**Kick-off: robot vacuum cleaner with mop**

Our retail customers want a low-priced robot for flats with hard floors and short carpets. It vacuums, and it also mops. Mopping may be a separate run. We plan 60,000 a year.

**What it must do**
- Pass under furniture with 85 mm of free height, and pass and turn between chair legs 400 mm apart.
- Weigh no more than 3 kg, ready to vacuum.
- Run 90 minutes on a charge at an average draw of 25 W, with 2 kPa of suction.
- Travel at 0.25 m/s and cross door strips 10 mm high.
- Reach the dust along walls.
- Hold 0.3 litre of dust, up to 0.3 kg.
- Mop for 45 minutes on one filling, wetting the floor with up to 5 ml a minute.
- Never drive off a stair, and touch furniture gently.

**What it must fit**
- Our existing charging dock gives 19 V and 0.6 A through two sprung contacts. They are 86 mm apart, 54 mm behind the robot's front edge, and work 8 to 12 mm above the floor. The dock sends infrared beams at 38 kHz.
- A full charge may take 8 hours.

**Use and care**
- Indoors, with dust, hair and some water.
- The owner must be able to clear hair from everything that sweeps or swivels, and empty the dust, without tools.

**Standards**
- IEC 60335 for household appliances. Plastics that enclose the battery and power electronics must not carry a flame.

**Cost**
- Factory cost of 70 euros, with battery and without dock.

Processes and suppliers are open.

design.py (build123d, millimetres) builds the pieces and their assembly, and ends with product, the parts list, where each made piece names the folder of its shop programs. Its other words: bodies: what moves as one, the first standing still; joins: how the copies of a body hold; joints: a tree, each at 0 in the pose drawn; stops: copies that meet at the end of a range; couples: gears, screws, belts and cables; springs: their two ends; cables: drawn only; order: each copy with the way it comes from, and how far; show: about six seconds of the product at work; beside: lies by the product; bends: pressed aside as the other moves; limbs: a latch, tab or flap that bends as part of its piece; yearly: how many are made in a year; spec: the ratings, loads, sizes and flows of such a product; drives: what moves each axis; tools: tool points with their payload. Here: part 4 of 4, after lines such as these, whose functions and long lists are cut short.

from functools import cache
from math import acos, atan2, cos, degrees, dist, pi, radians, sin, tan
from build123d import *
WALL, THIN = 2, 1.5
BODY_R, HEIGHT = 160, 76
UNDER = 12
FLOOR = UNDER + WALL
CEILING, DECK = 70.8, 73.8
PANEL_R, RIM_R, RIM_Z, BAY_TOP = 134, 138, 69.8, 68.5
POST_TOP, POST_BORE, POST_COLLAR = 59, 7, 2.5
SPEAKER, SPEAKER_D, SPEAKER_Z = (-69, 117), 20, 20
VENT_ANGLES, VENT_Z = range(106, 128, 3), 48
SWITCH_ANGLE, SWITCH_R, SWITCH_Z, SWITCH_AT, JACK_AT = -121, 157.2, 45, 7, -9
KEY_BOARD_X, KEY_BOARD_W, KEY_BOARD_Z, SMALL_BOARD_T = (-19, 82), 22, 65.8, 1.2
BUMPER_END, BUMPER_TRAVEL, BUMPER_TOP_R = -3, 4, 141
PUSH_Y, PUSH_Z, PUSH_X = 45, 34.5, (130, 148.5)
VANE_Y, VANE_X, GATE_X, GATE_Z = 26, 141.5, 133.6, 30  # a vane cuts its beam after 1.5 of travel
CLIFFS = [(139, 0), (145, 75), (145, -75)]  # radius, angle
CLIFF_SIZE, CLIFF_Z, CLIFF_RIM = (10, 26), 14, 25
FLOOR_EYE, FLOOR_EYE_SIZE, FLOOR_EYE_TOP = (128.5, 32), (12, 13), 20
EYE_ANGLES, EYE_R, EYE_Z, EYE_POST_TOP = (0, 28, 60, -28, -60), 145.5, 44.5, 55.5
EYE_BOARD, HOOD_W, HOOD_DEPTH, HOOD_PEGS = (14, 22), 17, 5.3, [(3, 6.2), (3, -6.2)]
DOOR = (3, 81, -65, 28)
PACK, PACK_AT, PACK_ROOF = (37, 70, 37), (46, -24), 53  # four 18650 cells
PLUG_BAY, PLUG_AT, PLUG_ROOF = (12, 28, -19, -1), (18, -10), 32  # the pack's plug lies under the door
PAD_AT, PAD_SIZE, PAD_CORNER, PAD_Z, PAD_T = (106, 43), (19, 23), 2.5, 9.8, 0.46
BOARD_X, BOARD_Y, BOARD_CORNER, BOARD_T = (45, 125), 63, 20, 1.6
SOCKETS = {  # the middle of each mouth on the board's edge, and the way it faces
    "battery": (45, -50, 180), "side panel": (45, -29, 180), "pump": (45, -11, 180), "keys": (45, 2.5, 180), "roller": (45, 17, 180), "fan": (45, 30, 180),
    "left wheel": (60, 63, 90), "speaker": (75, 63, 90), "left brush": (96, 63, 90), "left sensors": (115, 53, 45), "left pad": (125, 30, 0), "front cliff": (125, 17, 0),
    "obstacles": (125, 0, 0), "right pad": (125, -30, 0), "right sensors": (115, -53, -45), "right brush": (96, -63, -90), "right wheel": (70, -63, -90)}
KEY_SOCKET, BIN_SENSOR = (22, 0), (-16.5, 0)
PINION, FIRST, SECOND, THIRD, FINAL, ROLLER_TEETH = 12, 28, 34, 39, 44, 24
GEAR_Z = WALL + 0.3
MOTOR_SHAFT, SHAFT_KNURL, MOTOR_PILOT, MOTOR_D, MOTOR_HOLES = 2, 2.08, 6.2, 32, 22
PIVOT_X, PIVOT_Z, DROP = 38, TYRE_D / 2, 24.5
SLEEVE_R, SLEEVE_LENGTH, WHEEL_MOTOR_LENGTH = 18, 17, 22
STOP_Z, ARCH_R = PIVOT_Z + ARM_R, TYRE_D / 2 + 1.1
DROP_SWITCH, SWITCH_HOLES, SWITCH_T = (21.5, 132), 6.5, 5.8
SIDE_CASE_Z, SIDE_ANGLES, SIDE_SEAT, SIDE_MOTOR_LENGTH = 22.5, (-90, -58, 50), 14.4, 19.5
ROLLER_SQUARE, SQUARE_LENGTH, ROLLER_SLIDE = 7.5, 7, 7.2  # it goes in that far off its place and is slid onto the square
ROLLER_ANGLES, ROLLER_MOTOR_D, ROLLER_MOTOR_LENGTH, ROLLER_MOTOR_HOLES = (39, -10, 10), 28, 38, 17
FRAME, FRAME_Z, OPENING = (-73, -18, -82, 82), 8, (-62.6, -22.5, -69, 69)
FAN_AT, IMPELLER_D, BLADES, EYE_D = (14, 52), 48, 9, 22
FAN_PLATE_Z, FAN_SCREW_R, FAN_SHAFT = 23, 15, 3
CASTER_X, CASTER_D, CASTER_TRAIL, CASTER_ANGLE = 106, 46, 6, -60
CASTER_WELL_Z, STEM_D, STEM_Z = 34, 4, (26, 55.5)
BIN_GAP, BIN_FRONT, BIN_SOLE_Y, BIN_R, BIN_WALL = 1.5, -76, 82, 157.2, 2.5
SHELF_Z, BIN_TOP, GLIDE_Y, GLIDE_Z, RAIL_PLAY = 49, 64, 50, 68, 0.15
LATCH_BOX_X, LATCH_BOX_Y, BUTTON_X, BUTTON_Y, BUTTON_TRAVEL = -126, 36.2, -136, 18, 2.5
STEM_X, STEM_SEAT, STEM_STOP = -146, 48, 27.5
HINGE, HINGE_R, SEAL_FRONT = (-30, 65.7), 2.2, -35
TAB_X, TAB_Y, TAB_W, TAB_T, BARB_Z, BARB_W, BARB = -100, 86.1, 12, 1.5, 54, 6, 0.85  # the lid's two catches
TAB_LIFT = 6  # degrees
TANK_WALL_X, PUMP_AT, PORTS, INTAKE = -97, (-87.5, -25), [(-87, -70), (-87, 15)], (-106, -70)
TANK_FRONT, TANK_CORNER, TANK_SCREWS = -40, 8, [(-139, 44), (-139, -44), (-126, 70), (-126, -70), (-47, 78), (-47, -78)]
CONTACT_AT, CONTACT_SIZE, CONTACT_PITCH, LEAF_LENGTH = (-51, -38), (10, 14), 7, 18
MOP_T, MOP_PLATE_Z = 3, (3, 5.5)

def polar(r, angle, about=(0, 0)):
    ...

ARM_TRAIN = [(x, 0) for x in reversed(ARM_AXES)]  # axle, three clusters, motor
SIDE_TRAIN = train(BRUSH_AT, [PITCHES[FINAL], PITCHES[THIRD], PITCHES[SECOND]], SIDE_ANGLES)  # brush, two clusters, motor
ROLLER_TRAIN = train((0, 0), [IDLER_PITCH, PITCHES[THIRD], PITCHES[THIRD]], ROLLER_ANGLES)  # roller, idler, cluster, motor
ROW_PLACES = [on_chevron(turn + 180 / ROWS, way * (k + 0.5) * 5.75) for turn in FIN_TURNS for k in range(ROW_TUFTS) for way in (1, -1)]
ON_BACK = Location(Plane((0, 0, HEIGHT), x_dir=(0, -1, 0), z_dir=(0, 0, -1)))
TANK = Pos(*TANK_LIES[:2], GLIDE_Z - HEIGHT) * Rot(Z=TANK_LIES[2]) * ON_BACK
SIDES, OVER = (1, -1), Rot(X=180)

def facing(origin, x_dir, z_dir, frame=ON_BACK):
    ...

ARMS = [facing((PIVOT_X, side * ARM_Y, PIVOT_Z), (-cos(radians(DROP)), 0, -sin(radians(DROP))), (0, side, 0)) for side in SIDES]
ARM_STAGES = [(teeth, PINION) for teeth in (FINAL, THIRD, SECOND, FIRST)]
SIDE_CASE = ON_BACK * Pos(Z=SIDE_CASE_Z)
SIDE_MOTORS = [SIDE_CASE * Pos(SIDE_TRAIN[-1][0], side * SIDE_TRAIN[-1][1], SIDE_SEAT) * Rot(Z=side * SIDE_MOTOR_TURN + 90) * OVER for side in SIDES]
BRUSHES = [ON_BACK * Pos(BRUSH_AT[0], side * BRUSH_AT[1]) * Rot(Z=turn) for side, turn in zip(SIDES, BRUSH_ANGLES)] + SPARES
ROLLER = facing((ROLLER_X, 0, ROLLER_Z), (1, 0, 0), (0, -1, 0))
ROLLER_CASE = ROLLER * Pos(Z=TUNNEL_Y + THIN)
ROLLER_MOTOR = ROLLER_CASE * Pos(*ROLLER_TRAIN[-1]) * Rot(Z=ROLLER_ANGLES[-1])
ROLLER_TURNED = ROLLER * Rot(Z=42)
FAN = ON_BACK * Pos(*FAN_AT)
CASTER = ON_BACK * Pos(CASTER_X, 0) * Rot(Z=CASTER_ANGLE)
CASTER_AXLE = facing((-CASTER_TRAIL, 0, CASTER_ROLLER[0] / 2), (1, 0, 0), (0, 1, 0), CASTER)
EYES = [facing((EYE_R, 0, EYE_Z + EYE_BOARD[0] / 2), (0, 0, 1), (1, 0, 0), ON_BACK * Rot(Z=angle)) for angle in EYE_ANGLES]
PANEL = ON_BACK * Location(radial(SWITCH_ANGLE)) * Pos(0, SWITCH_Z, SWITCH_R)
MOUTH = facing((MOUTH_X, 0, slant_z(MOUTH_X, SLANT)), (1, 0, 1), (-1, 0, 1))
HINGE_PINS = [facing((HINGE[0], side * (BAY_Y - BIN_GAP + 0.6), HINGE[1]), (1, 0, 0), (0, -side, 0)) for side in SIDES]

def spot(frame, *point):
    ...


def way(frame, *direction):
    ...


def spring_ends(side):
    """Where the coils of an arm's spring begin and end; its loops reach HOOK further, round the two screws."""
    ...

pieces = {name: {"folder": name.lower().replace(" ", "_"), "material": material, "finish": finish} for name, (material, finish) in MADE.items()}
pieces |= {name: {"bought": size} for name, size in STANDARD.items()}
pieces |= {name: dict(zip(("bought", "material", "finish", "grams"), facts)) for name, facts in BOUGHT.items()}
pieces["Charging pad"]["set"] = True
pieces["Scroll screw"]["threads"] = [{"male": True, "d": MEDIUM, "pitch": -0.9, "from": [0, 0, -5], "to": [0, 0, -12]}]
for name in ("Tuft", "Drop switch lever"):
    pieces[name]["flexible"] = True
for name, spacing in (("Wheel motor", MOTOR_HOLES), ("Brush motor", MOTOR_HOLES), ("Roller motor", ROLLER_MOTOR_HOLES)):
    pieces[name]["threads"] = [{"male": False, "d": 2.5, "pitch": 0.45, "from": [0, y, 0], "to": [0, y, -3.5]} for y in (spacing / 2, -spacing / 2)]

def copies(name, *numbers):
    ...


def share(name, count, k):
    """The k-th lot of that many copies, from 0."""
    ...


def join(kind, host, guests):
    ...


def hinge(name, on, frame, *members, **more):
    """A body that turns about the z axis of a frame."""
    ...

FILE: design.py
def slide(name, on, origin, axis, travel, *members, **more):
    bodies[name] = list(members)
    joints.append({"name": name, "type": "slide", "on": on, "moves": name, "at": origin, "axis": axis, "range": [0, travel], **more})


def gear_train(on, frame, axes, stages, shafts):
    """Shafts from the output back to the motor, each a name and its copies with the gear first."""
    for (name, *members), (x, y) in zip(shafts, axes):
        hinge(name, on, frame * Pos(x, y, GEAR_Z), *members)
    for slow, fast, (wheel_teeth, pinion_teeth) in zip(shafts, shafts[1:], stages):
        couples.append({"follows": fast[0], "drive": slow[0], "ratio": -wheel_teeth / pinion_teeth, "between": [fast[1], slow[1]]})


def put(names, direction=None, travel=40, frame=ON_BACK, **more):
    step = {"put": [names] if isinstance(names, str) else names, **more}
    return step | {"from": way(frame, *direction), "travel": travel} if direction else step


def group(name, *steps):
    return {"group": name, "steps": list(steps)}


def tilted(name, pivot, angle, back):
    """A cover that is hooked in at one edge and swung shut; back is the way its hooks come from."""
    turn = {"at": spot(ON_BACK, *pivot), "axis": way(ON_BACK, 0, 1, 0), "angle": angle}
    return put(name, turn=turn, path=[way(ON_BACK, back * cos(radians(angle)), 0, -back * sin(radians(angle))), way(ON_BACK, 0, 0, -30)])


UP, DOWN, AHEAD, BEHIND = (0, 0, 1), (0, 0, -1), (1, 0, 0), (-1, 0, 0)
bodies, joints, joins, couples, stops, springs, drives, bends, order = {"frame": []}, [], [], [], [], [], [], [], []

# Chassis fittings and the caster
hinge("caster swivel", "frame", CASTER * Pos(Z=CASTER_WELL_Z), "Caster cup-1", "Caster stem-1", "Caster pin-1")
hinge("caster roller", "caster swivel", CASTER_AXLE, "Caster roller-1")
join("stake", "Chassis-1", copies("Charging pad", 1, 2))  # their tabs are folded over
join("snap", "Chassis-1", ["Power switch-1", "Battery plug-1"])
join("glue", "Chassis-1", copies("Cliff holder", 1, 2, 3) + copies("Floor sensor", 1, 2) + share("Obstacle board", 5, 0) + ["Speaker-1", "Battery pad-1"])
join("press", "Caster cup-1", ["Caster stem-1"])
join("snap", "Caster cup-1", ["Caster pin-1"])
join("press", "Chassis-1", ["Caster clip-1"])  # the ring springs out against the socket, and the stem turns in it
order += [put("Chassis-1"), put(copies("Charging pad", 1, 2), DOWN, 20), put(copies("Floor sensor", 1, 2) + ["Speaker-1"], UP, 60)]
for k in range(len(CLIFFS)):
    holder, panes, board = f"Cliff holder-{k + 1}", share("Cliff lens", 2, k), f"Cliff board-{k + 1}"
    join("glue", holder, [*panes, board])
    order += [group(f"cliff {k + 1}", put(holder), put(panes, DOWN, 10), put(board, UP, 10)), put(f"@cliff {k + 1}", UP, 60)]
for n, eye in enumerate(EYES, 1):
    join("glue", f"Obstacle board-{n}", [f"Obstacle hood-{n}"])
    order += [group(f"eye {n}", put(f"Obstacle board-{n}"), put(f"Obstacle hood-{n}", UP, 10, eye)), put(f"@eye {n}", UP, 20)]
order += [
    put(["Power switch-1", "Charging jack-1"], UP, 25, PANEL), put("Jack nut-1", DOWN, 13, PANEL), put("Battery plug-1", UP), put(copies("Light gate", 1, 2), UP), put(copies("Gate screw", 1, 2), UP),
    group("caster roller", put("Caster roller-1"), put("Caster pin-1", UP, 45, CASTER_AXLE)),
    group("caster", put("Caster cup-1"), put("Caster stem-1", UP, 20), put("Caster clip-1", in_place="opened"), put("@caster roller", DOWN, 30)), put("@caster", DOWN, 60)]

# Wheel modules: 78.8 to 1
for k, (hand, side, arm) in enumerate(zip(("left", "right"), SIDES, ARMS)):
    n, case, cover = k + 1, f"{hand.title()} arm case-1", f"{hand.title()} wheel cover-1"
    pins, bushes, motor = share("Arm pin", 3, k), share("Axle bush", 2, k), [f"Wheel motor-{n}", f"Wheel motor rotor-{n}"]
    hinge(f"{hand} arm", "frame", arm * Rot(X=0 if side > 0 else 180), case, f"Arm lid-{n}", motor[0], f"Lug screw-{n}", *pins, *bushes, *share("Arm screw", 4, k), *share("Wheel motor screw", 2, k), range=[0, DROP])
    gear_train(f"{hand} arm", arm, ARM_TRAIN, ARM_STAGES, [
        (f"{hand} wheel", f"Axle gear-{n}", f"Axle-{n}", f"Wheel-{n}", f"Tyre-{n}"), (f"{hand} third", f"Third cluster-{n}"), (f"{hand} second", f"Second cluster-{n}"),
        (f"{hand} first", f"First cluster-{n}"), (f"{hand} rotor", f"Motor pinion-{n}", motor[1])])
    join("press", case, pins + bushes)
    join("press", f"Axle-{n}", [f"Axle gear-{n}", f"Wheel-{n}"])
    join("press", motor[1], [f"Motor pinion-{n}"])
    join("overmould", f"Wheel-{n}", [f"Tyre-{n}"])
    stops += [{"joint": f"{hand} arm", "at": end, "between": [case, "Chassis-1"]} for end in (0, DROP)]
    springs.append({"copy": f"Arm spring-{n}", "from": [f"{hand} arm", tuple(spring_ends(side)[0])], "to": ["frame", tuple(spring_ends(side)[1])]})
    bends.append([f"Drop switch lever-{n}", case])
    drives.append({"joint": f"{hand} wheel", "by": motor, "rated": 0.15, "peak": 0.4, "speed": 480, "brake": False})
    order += [
        group(f"{hand} tyre", put(f"Wheel-{n}"), put(f"Tyre-{n}", DOWN, 25, arm)),
        group(f"{hand} axle", put(f"Axle gear-{n}"), put(f"Axle-{n}", UP, 35, arm)),
        group(f"{hand} module", put(case), put(bushes[0], DOWN, 15, arm), put([bushes[1], *pins], UP, 15, arm), put(motor, DOWN, 30, arm), put(share("Wheel motor screw", 2, k), UP, 15, arm),
              put(f"Motor pinion-{n}", UP, 15, arm), put([f"First cluster-{n}", f"Third cluster-{n}"], UP, 15, arm), put(f"Second cluster-{n}", UP, 15, arm), put(f"@{hand} axle", UP, 35, arm),
              put(f"Arm lid-{n}", UP, 10, arm), put(share("Arm screw", 4, k) + [f"Lug screw-{n}"], UP, 15, arm), put(f"@{hand} tyre", DOWN, 25, arm)),
        put(f"@{hand} module", DOWN, 60), put(cover, DOWN, 20), put(copies("Cover screw", n, n + 2, n + 4), DOWN, 15),
        put([f"Drop switch-{n}", f"Drop switch lever-{n}"], UP, 20), put(f"Switch screw-{n}", UP, 15), put(f"Arm spring-{n}", UP, 20), put(f"Post screw-{n}", UP, 15)]

# Side brushes: 33.8 to 1
for k, (hand, side) in enumerate(zip(("left", "right"), SIDES)):
    n, m, case, lid = k + 1, k + 3, f"{hand.title()} brush case-1", f"{hand.title()} brush lid-1"
    pins, motor = copies("Brush pin", n, n + 2), [f"Brush motor-{n}", f"Brush motor rotor-{n}"]
    gear_train("frame", SIDE_CASE, [(x, side * y) for x, y in SIDE_TRAIN], ARM_STAGES, [
        (f"{hand} brush", f"Brush gear-{n}", f"Brush hub-{n}", f"Felt washer-{n}", f"Stub tuft-{n}", *share("Tuft", 3, k)), (f"{hand} brush third", f"Third cluster-{m}"),
        (f"{hand} brush second", f"Second cluster-{m}"), (f"{hand} brush rotor", f"Motor pinion-{m}", motor[1])])
    join("press", case, pins)
    join("press", motor[1], [f"Motor pinion-{m}"])
    join("press", f"Brush gear-{n}", [f"Felt washer-{n}"])
    join("snap", f"Brush gear-{n}", [f"Brush hub-{n}"])
    drives.append({"joint": f"{hand} brush", "by": motor, "rated": 0.045, "peak": 0.2, "speed": 760, "brake": False})
    order += [
        group(f"{hand} brush motor", put(lid), put(motor, UP, 15), put(copies("Brush motor screw", n, n + 2), DOWN, 15), put(f"Motor pinion-{m}", DOWN, 15)),
        group(f"{hand} brush gears", put(case), put(pins, UP, 15), put(f"Third cluster-{m}", UP, 15), put([f"Second cluster-{m}", f"Brush gear-{n}"], UP, 35), put(f"Felt washer-{n}", DOWN, 15)),
        put(f"@{hand} brush gears", UP, 60), put(f"@{hand} brush motor", UP), put(copies("Brush case screw", n, n + 2), UP)]

# Roller: 6.5 to 1
tufts, roller_motor, bearing = share("Roller tuft", len(ROW_PLACES), 0), ["Roller motor-1", "Roller motor rotor-1"], ["Roller bearing-1", "Roller bearing ring-1"]
gear_train("frame", ROLLER_CASE, ROLLER_TRAIN, [(ROLLER_TEETH, THIRD), (THIRD, PINION), (THIRD, PINION)], [
    ("roller", "Roller gear-1", bearing[1], "Roller core-1", "Roller plug-1", "Roller end-1", "Roller fin-1", *copies("Roller stub", 1, 2), *tufts), ("roller idler", "Idler-1"),
    ("roller cluster", "Third cluster-5"), ("roller rotor", "Roller pinion-1", roller_motor[1])])
join("overmould", "Roller core-1", ["Roller fin-1"])
join("press", "Roller core-1", tufts)  # a tufting machine drives each in with its staple
join("glue", "Roller core-1", ["Roller plug-1", "Roller end-1"])
join("press", "Roller end-1", ["Roller stub-1"])
join("press", "Roller gear-1", ["Roller stub-2", bearing[1]])
join("press", "Bearing cap-1", ["Roller bush-1"])
join("press", "Roller lid-1", ["Roller bush-2"])
join("press", "Roller case-1", [*copies("Roller pin", 1, 2), bearing[0]])
join("glue", roller_motor[1], ["Roller pinion-1"])  # brass, since this motor runs hot; retaining compound keys it to the knurl
join("glue", "Roller housing-1", ["Mouth gasket-1"])
join("snap", "Roller housing-1", ["Roller frame-1"])  # two fingers press the latches forward to take it off
drives.append({"joint": "roller", "by": roller_motor, "rated": 0.04, "peak": 0.15, "speed": 7500, "brake": False})
order += [
    group("bearing cap", put("Bearing cap-1"), put("Roller bush-1", UP, 10, ROLLER)),
    group("roller", put("Roller core-1"), put("Roller fin-1", UP, 140, ROLLER), *[put(tufts[k:k + 2], UP, 10, ROLLER_TURNED * ROW_PLACES[k]) for k in range(0, len(tufts), 2)],
          put("Roller plug-1", UP, 15, ROLLER), put("Roller end-1", DOWN, 15, ROLLER), put("Roller stub-1", DOWN, 15, ROLLER), put("@bearing cap", DOWN, 15, ROLLER)),
    group("roller gear", put("Roller gear-1"), put("Roller stub-2", UP, 20, ROLLER)),
    group("roller lid", put("Roller lid-1"), put("Roller bush-2", DOWN, 10, ROLLER)),
    group("roller drive", put("Roller case-1"), put(copies("Roller pin", 1, 2), UP, 15, ROLLER), put(bearing, UP, 15, ROLLER), put(roller_motor, DOWN, 15, ROLLER),
          put(copies("Roller motor screw", 1, 2), UP, 15, ROLLER), put("Roller pinion-1", UP, 15, ROLLER), put("@roller gear", UP, 25, ROLLER)),
    group("roller module", put("Roller housing-1"), put("Mouth gasket-1", UP, 10, MOUTH), put("@roller drive", UP, 45, ROLLER),
          put(copies("Roller case screw", 1, 2), UP, 20, ROLLER), put("Third cluster-5", UP, 25, ROLLER), put("Idler-1", UP, 15, ROLLER),
          put("@roller lid", UP, 10, ROLLER), put(copies("Roller case screw", 3, 4), UP, 15, ROLLER)),
    put("@roller module", UP, 75), put(copies("Housing screw", 1, 2, 3), UP, 60)]

# Fan
fan_motor = ["Fan motor-1", "Fan motor rotor-1"]
hinge("fan", "frame", FAN * Pos(Z=FAN_PLATE_Z), fan_motor[1], "Impeller-1", "Impeller shroud-1")
join("press", fan_motor[1], ["Impeller-1"])
join("weld", "Impeller-1", ["Impeller shroud-1"])
join("weld", "Fan duct-1", ["Duct cover-1"])
join("glue", "Fan duct-1", ["Duct gasket-1"])
join("snap", "Fan scroll-1", copies("Fan damper", 1, 2, 3))
drives.append({"joint": "fan", "by": fan_motor, "rated": 0.005, "peak": 0.01, "speed": 132000, "brake": False})
order += [
    group("impeller", put("Impeller-1"), put("Impeller shroud-1", UP, 10)),
    group("duct", put("Fan duct-1"), put("Duct cover-1", UP, 10), put("Duct gasket-1", BEHIND, 10)),
    group("fan", put("Fan scroll-1"), put(copies("Fan damper", 1, 2, 3), DOWN, 10), put(fan_motor, DOWN, 25), put(copies("Fan screw", 1, 2, 3), DOWN, 15), put("@impeller", UP, 20)),
    put("@fan", UP, 50), put(copies("Scroll screw", 1, 2, 3), UP), put("@duct", UP, 20), put(copies("Duct screw", 1, 2), UP, 25)]

# Dustbin and tank
slide("bin", "frame", spot(ON_BACK, BIN_FRONT, 0, SHELF_Z), way(ON_BACK, *BEHIND), 150, "Bin-1", "Fascia-1", "Latch plate-1", "Filter tray-1", "Foam filter-1", "Pleated filter-1", "Skid-1",
      "Tray seal-1", "Bin magnet-1", "Mouth flap-1", "Button spring-1", comes_out=True, after={"bin catch": BUTTON_TRAVEL}, holds_by=["Release button-1", "Top cover-1"])
hinge("bin lid", "bin", facing((HINGE[0], 0, HINGE[1]), (1, 0, 0), (0, 1, 0)), "Bin lid-1", "Lid seal-1", *copies("Hinge pin", 1, 2),
      range=[0, 150], after={"bin catch": BUTTON_TRAVEL, "bin": 150, "left lid tab": TAB_LIFT, "right lid tab": TAB_LIFT}, lifted=True, holds_by=["left lid tab", "Bin-1"])
limbs = [{  # the tabs snap over the bin's barbs, and a fingernail lifts them off
    "name": f"{hand} lid tab", "of": "Bin lid-1", "range": [0, TAB_LIFT], "after": {"bin catch": BUTTON_TRAVEL, "bin": 150},
    "box": [[TAB_X - TAB_W, side * TAB_Y - 3, BARB_Z - 4], [TAB_X + TAB_W, side * TAB_Y + 3, BIN_TOP]],
    "at": spot(ON_BACK, TAB_X, side * (TAB_Y + TAB_T / 2), BIN_TOP), "axis": way(ON_BACK, side, 0, 0)} for hand, side in zip(("left", "right"), SIDES)]
stops.append({"joint": "bin lid", "at": 0, "between": ["Bin lid-1", "Bin-1"]})
for n, (name, on, frame, shell) in enumerate((("bin catch", "bin", ON_BACK, "Bin-1"), ("tank catch", "frame", TANK, "Tank-1")), 1):
    slide(name, on, spot(frame, STEM_X, 0, BIN_TOP), way(frame, *DOWN), BUTTON_TRAVEL, f"Release button-{n}")
    stops += [{"joint": name, "at": 0, "between": [f"Release button-{n}", f"Latch plate-{n}"]}, {"joint": name, "at": BUTTON_TRAVEL, "between": [f"Release button-{n}", shell]}]
    springs.append({"copy": f"Button spring-{n}", "from": [on, spot(frame, STEM_X, 0, STEM_SEAT)], "to": [name, spot(frame, STEM_X, 0, GLIDE_Z - WALL)]})
    join("weld", shell, [f"Latch plate-{n}", f"Fascia-{n}"])
join("weld", "Bin-1", ["Skid-1"])
join("glue", "Bin-1", ["Bin magnet-1", "Mouth flap-1"])
join("glue", "Bin lid-1", ["Lid seal-1", *copies("Hinge pin", 1, 2)])
join("glue", "Filter tray-1", ["Tray seal-1"])
join("press", "Filter tray-1", ["Pleated filter-1"])
join("weld", "Tank-1", ["Tank top-1", "Mop plate-1"])
join("glue", "Tank-1", ["Pump-1"])
join("glue", "Tank top-1", ["Tank contacts-1"])
join("snap", "Tank top-1", ["Fill plug-1"])
join("glue", "Mop plate-1", share("Hook tape", 3, 0))
join("rests", "Mop plate-1", ["Mop pad-1"])  # its loop back clings to the hook tapes
join("sew", "Mop pad-1", ["Pad binding-1"])
TANK_COPIES = [*(f"{name}-1" for name in ("Tank", "Tank top", "Fill plug", "Pump", "Tank contacts", "Mop plate", "Mop pad", "Pad binding")), *share("Tank screw", len(TANK_SCREWS), 0), *share("Hook tape", 3, 0),
               *(f"{name}-2" for name in ("Fascia", "Latch plate", "Release button"))]


def latch_steps(n, frame):
    return [put(f"Button spring-{n}", UP, 25, frame), put(f"Release button-{n}", UP, 45, frame), put(f"Latch plate-{n}", UP, 10, frame), put(f"Fascia-{n}", BEHIND, 35, frame)]


order += [
    group("tray", put("Filter tray-1"), put("Tray seal-1", DOWN, 20), put("Foam filter-1", UP, 30), put("Pleated filter-1", UP, 30)),
    group("lid", put("Bin lid-1"), put("Lid seal-1", DOWN, 15)),
    group("bin", put("Bin-1"), *latch_steps(1, ON_BACK), put("Skid-1", DOWN, 15), put("Bin magnet-1", UP, 15), put("Mouth flap-1", UP, 35), put("@tray", UP, 30),
          put("@lid", UP, 15), *[put(f"Hinge pin-{k + 1}", DOWN, 15, pin) for k, pin in enumerate(HINGE_PINS)]),
    group("pad", put("Mop pad-1"), put("Pad binding-1", DOWN, 10, TANK)),
    group("tank top", put("Tank top-1"), put("Tank contacts-1", DOWN, 10, TANK)),
    group("tank", put("Tank-1"), *latch_steps(2, TANK), put("Mop plate-1", DOWN, 15, TANK), put("Pump-1", UP, 55, TANK), put("@tank top", UP, 10, TANK),
          put(share("Tank screw", len(TANK_SCREWS), 0), UP, 15, TANK), put("Fill plug-1", UP, 10, TANK), put(share("Hook tape", 3, 0), DOWN, 10, TANK), put("@pad", DOWN, 15, TANK))]

# Boards, top cover, bumper, battery and roller frame
slide("bumper", "frame", spot(ON_BACK, BODY_R, 0, PUSH_Z), way(ON_BACK, *BEHIND), BUMPER_TRAVEL, "Bumper-1", "Bumper window-1")
stops += [{"joint": "bumper", "at": end, "between": ["Bumper-1", "Chassis-1"]} for end in (0, BUMPER_TRAVEL)]
springs += [{"copy": f"Bumper spring-{k + 1}", "from": ["frame", spot(ON_BACK, PUSH_X[0] + 0.1, side * PUSH_Y, PUSH_Z)], "to": ["bumper", spot(ON_BACK, PUSH_X[1], side * PUSH_Y, PUSH_Z)]} for k, side in enumerate(SIDES)]
join("weld", "Bumper-1", ["Bumper window-1"])
join("glue", "Top cover-1", ["Top panel-1", "Bay contacts-1"])
join("glue", "Battery door-1", ["Label-1"])
order += [
    put("Main board-1", UP, 20), put(share("Board screw", 4, 0), UP, 15),
    group("top", put("Top cover-1"), put("Top panel-1", UP, 10), put(["Keypad-1", "Bay contacts-1"], DOWN, 25), put("Key board-1", DOWN, 25), put(copies("Key board screw", 1, 2), DOWN, 25)),
    put("@bin", BEHIND, 150),  # on the line it slides in last, and its catch clicks behind the top cover's ledges
    put("@top", UP), put(share("Case screw", 6, 0), DOWN, 65),
    group("bumper", put("Bumper-1"), put("Bumper window-1", AHEAD, 30), put(copies("Bumper spring", 1, 2), BEHIND, 12)),
    put("@bumper", path=[way(ON_BACK, 0, 0, -2.2), way(ON_BACK, 170, 0, 0)]), put("Bumper strip-1", DOWN, 15), put(share("Strip screw", 8, 0), DOWN, 15),
    put("Battery pad-1", DOWN, 50), put("Battery-1", DOWN, 50), tilted("Battery door-1", (DOOR[0], 0, UNDER + 0.6), 12, 2.4), put(copies("Door screw", 1, 2), DOWN, 15), put("Label-1", DOWN, 10),
    put("@roller", path=[way(ON_BACK, 0, ROLLER_SLIDE, 0), way(ON_BACK, 0, 0, -45)]),
    group("roller frame", put("Roller frame-1"), put("Pickup lip-1", UP, 25), put("Lip bar-1", UP, 20), put(share("Lip screw", 4, 0), DOWN, 15)),
    tilted("@roller frame", (FRAME[1], 0, UNDER), -18, -1.1)]
for k in range(len(BRUSHES)):
    bristles = [*share("Tuft", 3, k), f"Stub tuft-{k + 1}"]
    join("overmould", f"Brush hub-{k + 1}", bristles)
    order += [group(f"brush {k + 1}", put(bristles), put(f"Brush hub-{k + 1}", UP, 15, BRUSHES[k])), put(f"@brush {k + 1}", DOWN, 20)]
order.append(put("@tank", DOWN, 80, TANK))


def socket(name, along=0):
    """Where a lead enters a socket of the main board, and its heading there."""
    x, y, facing_angle = SOCKETS[name]
    return (*polar(along, facing_angle + 90, (x, y)), POST_TOP + BOARD_T + 2.5), (*polar(-1, facing_angle), 0)


def lead(d, colour, start, *rest, side=1, frame=ON_BACK, on="frame"):
    """A cable from a (place, heading) through places to a (place, heading); side -1 mirrors all but its end."""
    flip = lambda p: Vector(p[0], side * p[1], p[2])
    places = [flip(start[0]), *map(flip, rest[:-1]), Vector(rest[-1][0])]
    headings = [flip(start[1]), *[(b - a).normalized() + (c - b).normalized() for a, b, c in zip(places, places[1:], places[2:])], Vector(rest[-1][1])]
    through = [[on if k == 0 else "frame", spot(frame, *p), way(frame, *h.normalized())] for k, (p, h) in enumerate(zip(places, headings))]
    return {"d": d, "finish": f"{colour} plastic", "through": through}


def twin(d, colours, start, *rest, **more):
    """Two bundles side by side, the one out and the other back."""
    shifted = lambda point, by: tuple(v + by * d for v in point)
    return [lead(d, colour, (shifted(start[0], by), start[1]), *[shifted(point, by) for point in rest[:-1]], (shifted(rest[-1][0], by), rest[-1][1]), **more) for colour, by in zip(colours, (0.36, -0.36))]


def in_robot(place, *point):
    return spot(ON_BACK.inverse() * place, *point)


# Rails. Pack: 14.4 V (12 to 16.8), 1.7 A at usual suction, through its protection board, its plug, a 5 A fuse and the side switch, which cuts all drives.
#   Peak, 4.2 A: fan 1.1, wheels 1, roller 1.3 and brushes 0.5 where the processor cuts them, logic 0.3. Pack and switch have Micro-Fit plugs, 5 A a pin.
#   Charge: 19 V from the jack or the two pads, through diodes to a CN3704 charger, which holds 0.5 A and 16.8 V, ends the charge and reads the pack's
#   thermistor by itself, with the switch on or off. The processor reads the pads, the jack and the charger's state on three inputs.
#   5 V 1 A: step-down from the pack. 3.3 V 0.5 A: regulator from 5 V.
# Wheel motors: a DRV8870 each, limited to 0.49 A; the same 8-pin plug takes the encoder's two lines and the drop switch to the processor,
#   which stops all drives when a wheel hangs and a cliff sensor sees no floor. The switch's common terminal (at the lever's root) and its
#   normally open one (in the middle) go to pins 7 and 8.
# Brush motors (0.6 A stalled) and roller motor (2.5 A stalled), on 2-pin plugs: a low-side MOSFET, a flyback diode and a shunt each. The processor
#   stops a brush at 0.25 A and the roller at 1.3 A; behind that, resettable fuses hold 0.16 and 1.1 A and trip at 0.37 and 1.95 A, under the 0.46 and 2 A of a stall on a low pack.
# Pump (5 V, 0.1 A): a MOSFET and a silicon diode, through the bay's contacts; its winding tells the processor that the tank is in. Speaker: a MOSFET from 5 V. There are no brakes.
# Fan (1.1 A at full suction): its own driver, with pack, ground, speed and tacho on a 4-pin plug. It runs only while the key board's Hall switch feels the bin's magnet.
# Cliff, floor, obstacle and bumper sensors: 3.3 V, pulsed senders and analogue inputs, on four plugs at the front; each obstacle board
#   also has a 38 kHz receiver for the dock's beams and the remote control. Keys and Hall switch: five inputs on a 7-pin plug.
# The top cover's two leads lie in loops, 180 long, so that it can be stood beside the body while they are plugged in.
# Leads of more than two cores are drawn as one or two bundles
TAIL, PAIR = -WHEEL_MOTOR_LENGTH - 5, ("red", "black")
PACK_WIRES = [(1.8, "red", 3), (1.2, "white", 0), (1.8, "black", -3)]  # plus, thermistor, minus
cables = [
    *[lead(d, colour, ((PACK_AT[0] - PACK[0] / 2 + 2, PLUG_AT[1] + y, FLOOR + 3), BEHIND), ((PLUG_AT[0], PLUG_AT[1] + y, PLUG_ROOF + WALL - 10), UP)) for d, colour, y in PACK_WIRES],
    *[lead(d, colour, ((PLUG_AT[0], PLUG_AT[1] + y, PLUG_ROOF + WALL + 8), UP), (21 + y / 2, -33 + y, 56.5), socket("battery", -y)) for d, colour, y in PACK_WIRES],
    *twin(1, PAIR, ((*SPEAKER, SPEAKER_Z + 5), UP), (-62, 126, 50), (-38, 133, 63), (0, 133, 63), (20, 116, 67), (62, 92, 67), socket("speaker")),
    *twin(1, PAIR, ((CONTACT_AT[0] + LEAF_LENGTH / 2, CONTACT_AT[1], (CEILING + BAY_TOP) / 2), AHEAD), (-25, CONTACT_AT[1], 69), (-14, -45, 66), (-12, -70, 63), (-2, -81, 62), (8, -70, 63),
          (11, -40, 64), (26, -16, 63), socket("pump")),
    *twin(1.2, ("white", "black"), ((*KEY_SOCKET, KEY_BOARD_Z - 2.6), DOWN), (10, -6, 55), (-9, -30, 54), (-11, -60, 54), (-1, -72, 55), (7, -58, 57), (8, -28, 60), (30, -7, 60), socket("keys")),
    *twin(1.6, PAIR, ((FAN_AT[0], FAN_AT[1] - 17, FAN_PLATE_Z + 2), (0, -1, 0)), (23, 24, 27), (29, 21, 40), (32, 24, 55), socket("fan")),
    lead(1.5, "white", ((CLIFFS[0][0], 0, CLIFF_RIM + 5.3), UP), (138, 8, 48), (135, 14, 58), socket("front cliff")),
    lead(1.2, "grey", ((EYE_R - 2.9, 0, EYE_Z + EYE_BOARD[0] / 2), BEHIND), socket("obstacles"))]
for colour, way_out in (("red", 1), ("black", -1)):
    inward, y = (*polar(-1, SWITCH_ANGLE), 0), -way_out
    cables += [
        lead(1.8, colour, (in_robot(PANEL, SWITCH_AT + 2.5 * way_out, 0, -15), inward), (-54, y - 122, 53), (-36, y - 133, 63), (0, y - 133, 63), (19 - y, -116, 64), (20 - y, -50, 64), socket("side panel", 3 + 1.5 * way_out)),
        lead(1.2, colour, (in_robot(PANEL, JACK_AT + 2 * way_out, 0, -13), inward), (-66 - y, -111, 56), (-56, y - 122, 63), (-38, y - 130, 66.5), (0, y - 130, 66.5), (16 - y, -114, 67), (17 - y, -48, 67), socket("side panel", -3 + 1.5 * way_out)),
        lead(1.5, colour, (in_robot(ROLLER_MOTOR, 0, way_out * ROLLER_MOTOR_D / 3, -ROLLER_MOTOR_LENGTH - 3.5), (0, 1, 0)), (6 - 2 * way_out, -8, 42 + 5 * way_out), (20, 13 + 2 * way_out, 57), socket("roller", -way_out)),
        lead(1.2, colour, ((PUMP_AT[0] + 4, PUMP_AT[1] + 2 * way_out, FLOOR + 15), UP), (-72, -30 + 2 * way_out, 48), ((CONTACT_AT[0], CONTACT_AT[1] + CONTACT_PITCH / 2 * way_out, BIN_TOP - 1.2), (1, 0, 0.8)), frame=TANK)]
for (x, y), way_out in zip(PORTS, (-1, 1)):  # silicone hoses, 2.5 x 4, from the intake channel to the pump, and on to the outlets
    cables.append(lead(4, "clear", ((x, y, FLOOR + 8), UP), (x, (y + PUMP_AT[1] + 11 * way_out) / 2 + 2 * way_out, 49), ((PUMP_AT[0], PUMP_AT[1] + 11 * way_out, FLOOR + 19), DOWN), frame=TANK))
for hand, side in zip(("left", "right"), SIDES):
    eye = lambda angle: ((*polar(EYE_R - 2.9, angle), EYE_Z + EYE_BOARD[0] / 2), (*polar(-1, angle), 0))
    cables += [
        *twin(1.7, ("white", "black"), (in_robot(ARMS[0], -9.5, 6, TAIL), (-0.3, -0.4, 1)), (43, 82, 56), (54, 76, 62), socket(f"{hand} wheel"), side=side, on=f"{hand} arm"),
        *[lead(1, "green", ((DROP_SWITCH[0] - 5, DROP_SWITCH[1] + 2.5 + 2.5 * y, STOP_Z + WALL + SWITCH_T / 2), BEHIND), (10.5, 129 + 2 * y, 60.5), (18, 125 + y, 66), (34, 104 + y, 64.5), (54 + y, 78 + y, 66.5), socket(f"{hand} wheel", 6 - y * side), side=side) for y in (1, -1)],
        lead(1.4, "black" if side > 0 else "red", ((PAD_AT[0], PAD_AT[1] - 9, FLOOR + PAD_T), UP), (113, 35, 38), (126, 35, 49), (132, 33, 57), socket(f"{hand} pad"), side=side),
        lead(1.5, "white", ((*polar(*CLIFFS[1]), CLIFF_RIM + 5.3), UP), (50, 128, 52), (100, 92, 65.5), (122, 70, 64.5), socket(f"{hand} sensors", 2 * side), side=side),
        lead(1.5, "blue", ((*polar(*FLOOR_EYE), FLOOR_EYE_TOP + 1.2), UP), (118, 62, 32), (124, 63, 54), socket(f"{hand} sensors"), side=side),
        lead(1.2, "yellow", ((GATE_X + 6.4, VANE_Y + 4.5, GATE_Z + 11), UP), (134, 43, 52), (128, 57, 60), socket(f"{hand} sensors", -2 * side), side=side),
        lead(1.2, "grey", eye(EYE_ANGLES[1]), (122, 56, 52), (130, 44, 55), (138, 22, 62), (135, 6, 64), socket("obstacles", 2 * side), side=side),
        lead(1.2, "grey", eye(EYE_ANGLES[2]), (72, 112, 55), (96, 101, 61), (120, 78, 62), (134, 48, 64), (140, 20, 65), (135, 8, 66), socket("obstacles", 4 * side), side=side)]
    for colour, way_out in (("red", 1), ("black", -1)):
        terminal = in_robot(SIDE_MOTORS[0], 0, way_out * MOTOR_D / 3, -SIDE_MOTOR_LENGTH - 3.5)
        cables.append(lead(1.2, colour, (terminal, (0, -1, 0.6)), socket(f"{hand} brush", way_out * side), side=side))

product = {
    "name": "Robot vacuum cleaner with mop",
    "yearly": 60000,
    "pieces": pieces, "bodies": bodies, "joins": joins, "joints": joints, "stops": stops, "couples": couples, "springs": springs, "bends": bends, "limbs": limbs,
    "drives": drives, "cables": cables, "order": order,
    "tools": [{"on": "Bin-1", "at": spot(ON_BACK, -100, 0, 35), "payload_kg": 0.3}],
    "beside": [*TANK_COPIES, *copies("Brush hub", 3, 4), *copies("Stub tuft", 3, 4), *share("Tuft", 6, 1)],
    "show": [
        {"move": {"left arm": DROP, "right arm": DROP}, "seconds": 0.6},
        {"move": {"left wheel": 360, "right wheel": -360, "left brush": -540, "right brush": 540, "roller": -1440, "fan": 3600, "caster swivel": -CASTER_ANGLE, "caster roller": 1200}, "seconds": 2, "steady": True},
        {"move": {"bumper": BUMPER_TRAVEL}, "seconds": 0.3},
        {"move": {"bumper": 0, "left wheel": 180, "right wheel": -540, "left brush": -840, "right brush": 840, "roller": -2160, "fan": 5400, "caster swivel": 90 - CASTER_ANGLE, "caster roller": 1800}, "seconds": 1.2, "steady": True},
        {"move": {"left arm": 0, "right arm": 0, "bin catch": BUTTON_TRAVEL}, "seconds": 0.6},
        {"move": {"bin": 120}, "seconds": 1.2}],
    "spec": {"grams": 2500, "volts": 14.4, "watts": 25, "run_hours": 1.5, "flows": [
        {"of": "air", "bar": 0.02, "in": spot(ON_BACK, OPENING[0] + 3, 0, FLOOR), "out": spot(ON_BACK, *polar(BODY_R - 1.5, VENT_ANGLES[3]), VENT_Z + 8), "bore": 3},
        {"of": "water", "bar": 0, "in": spot(TANK, *INTAKE, FLOOR + 2), "out": spot(TANK, PORTS[1][0], 0, MOP_PLATE_Z[0] + 1), "bore": 1}]},
}
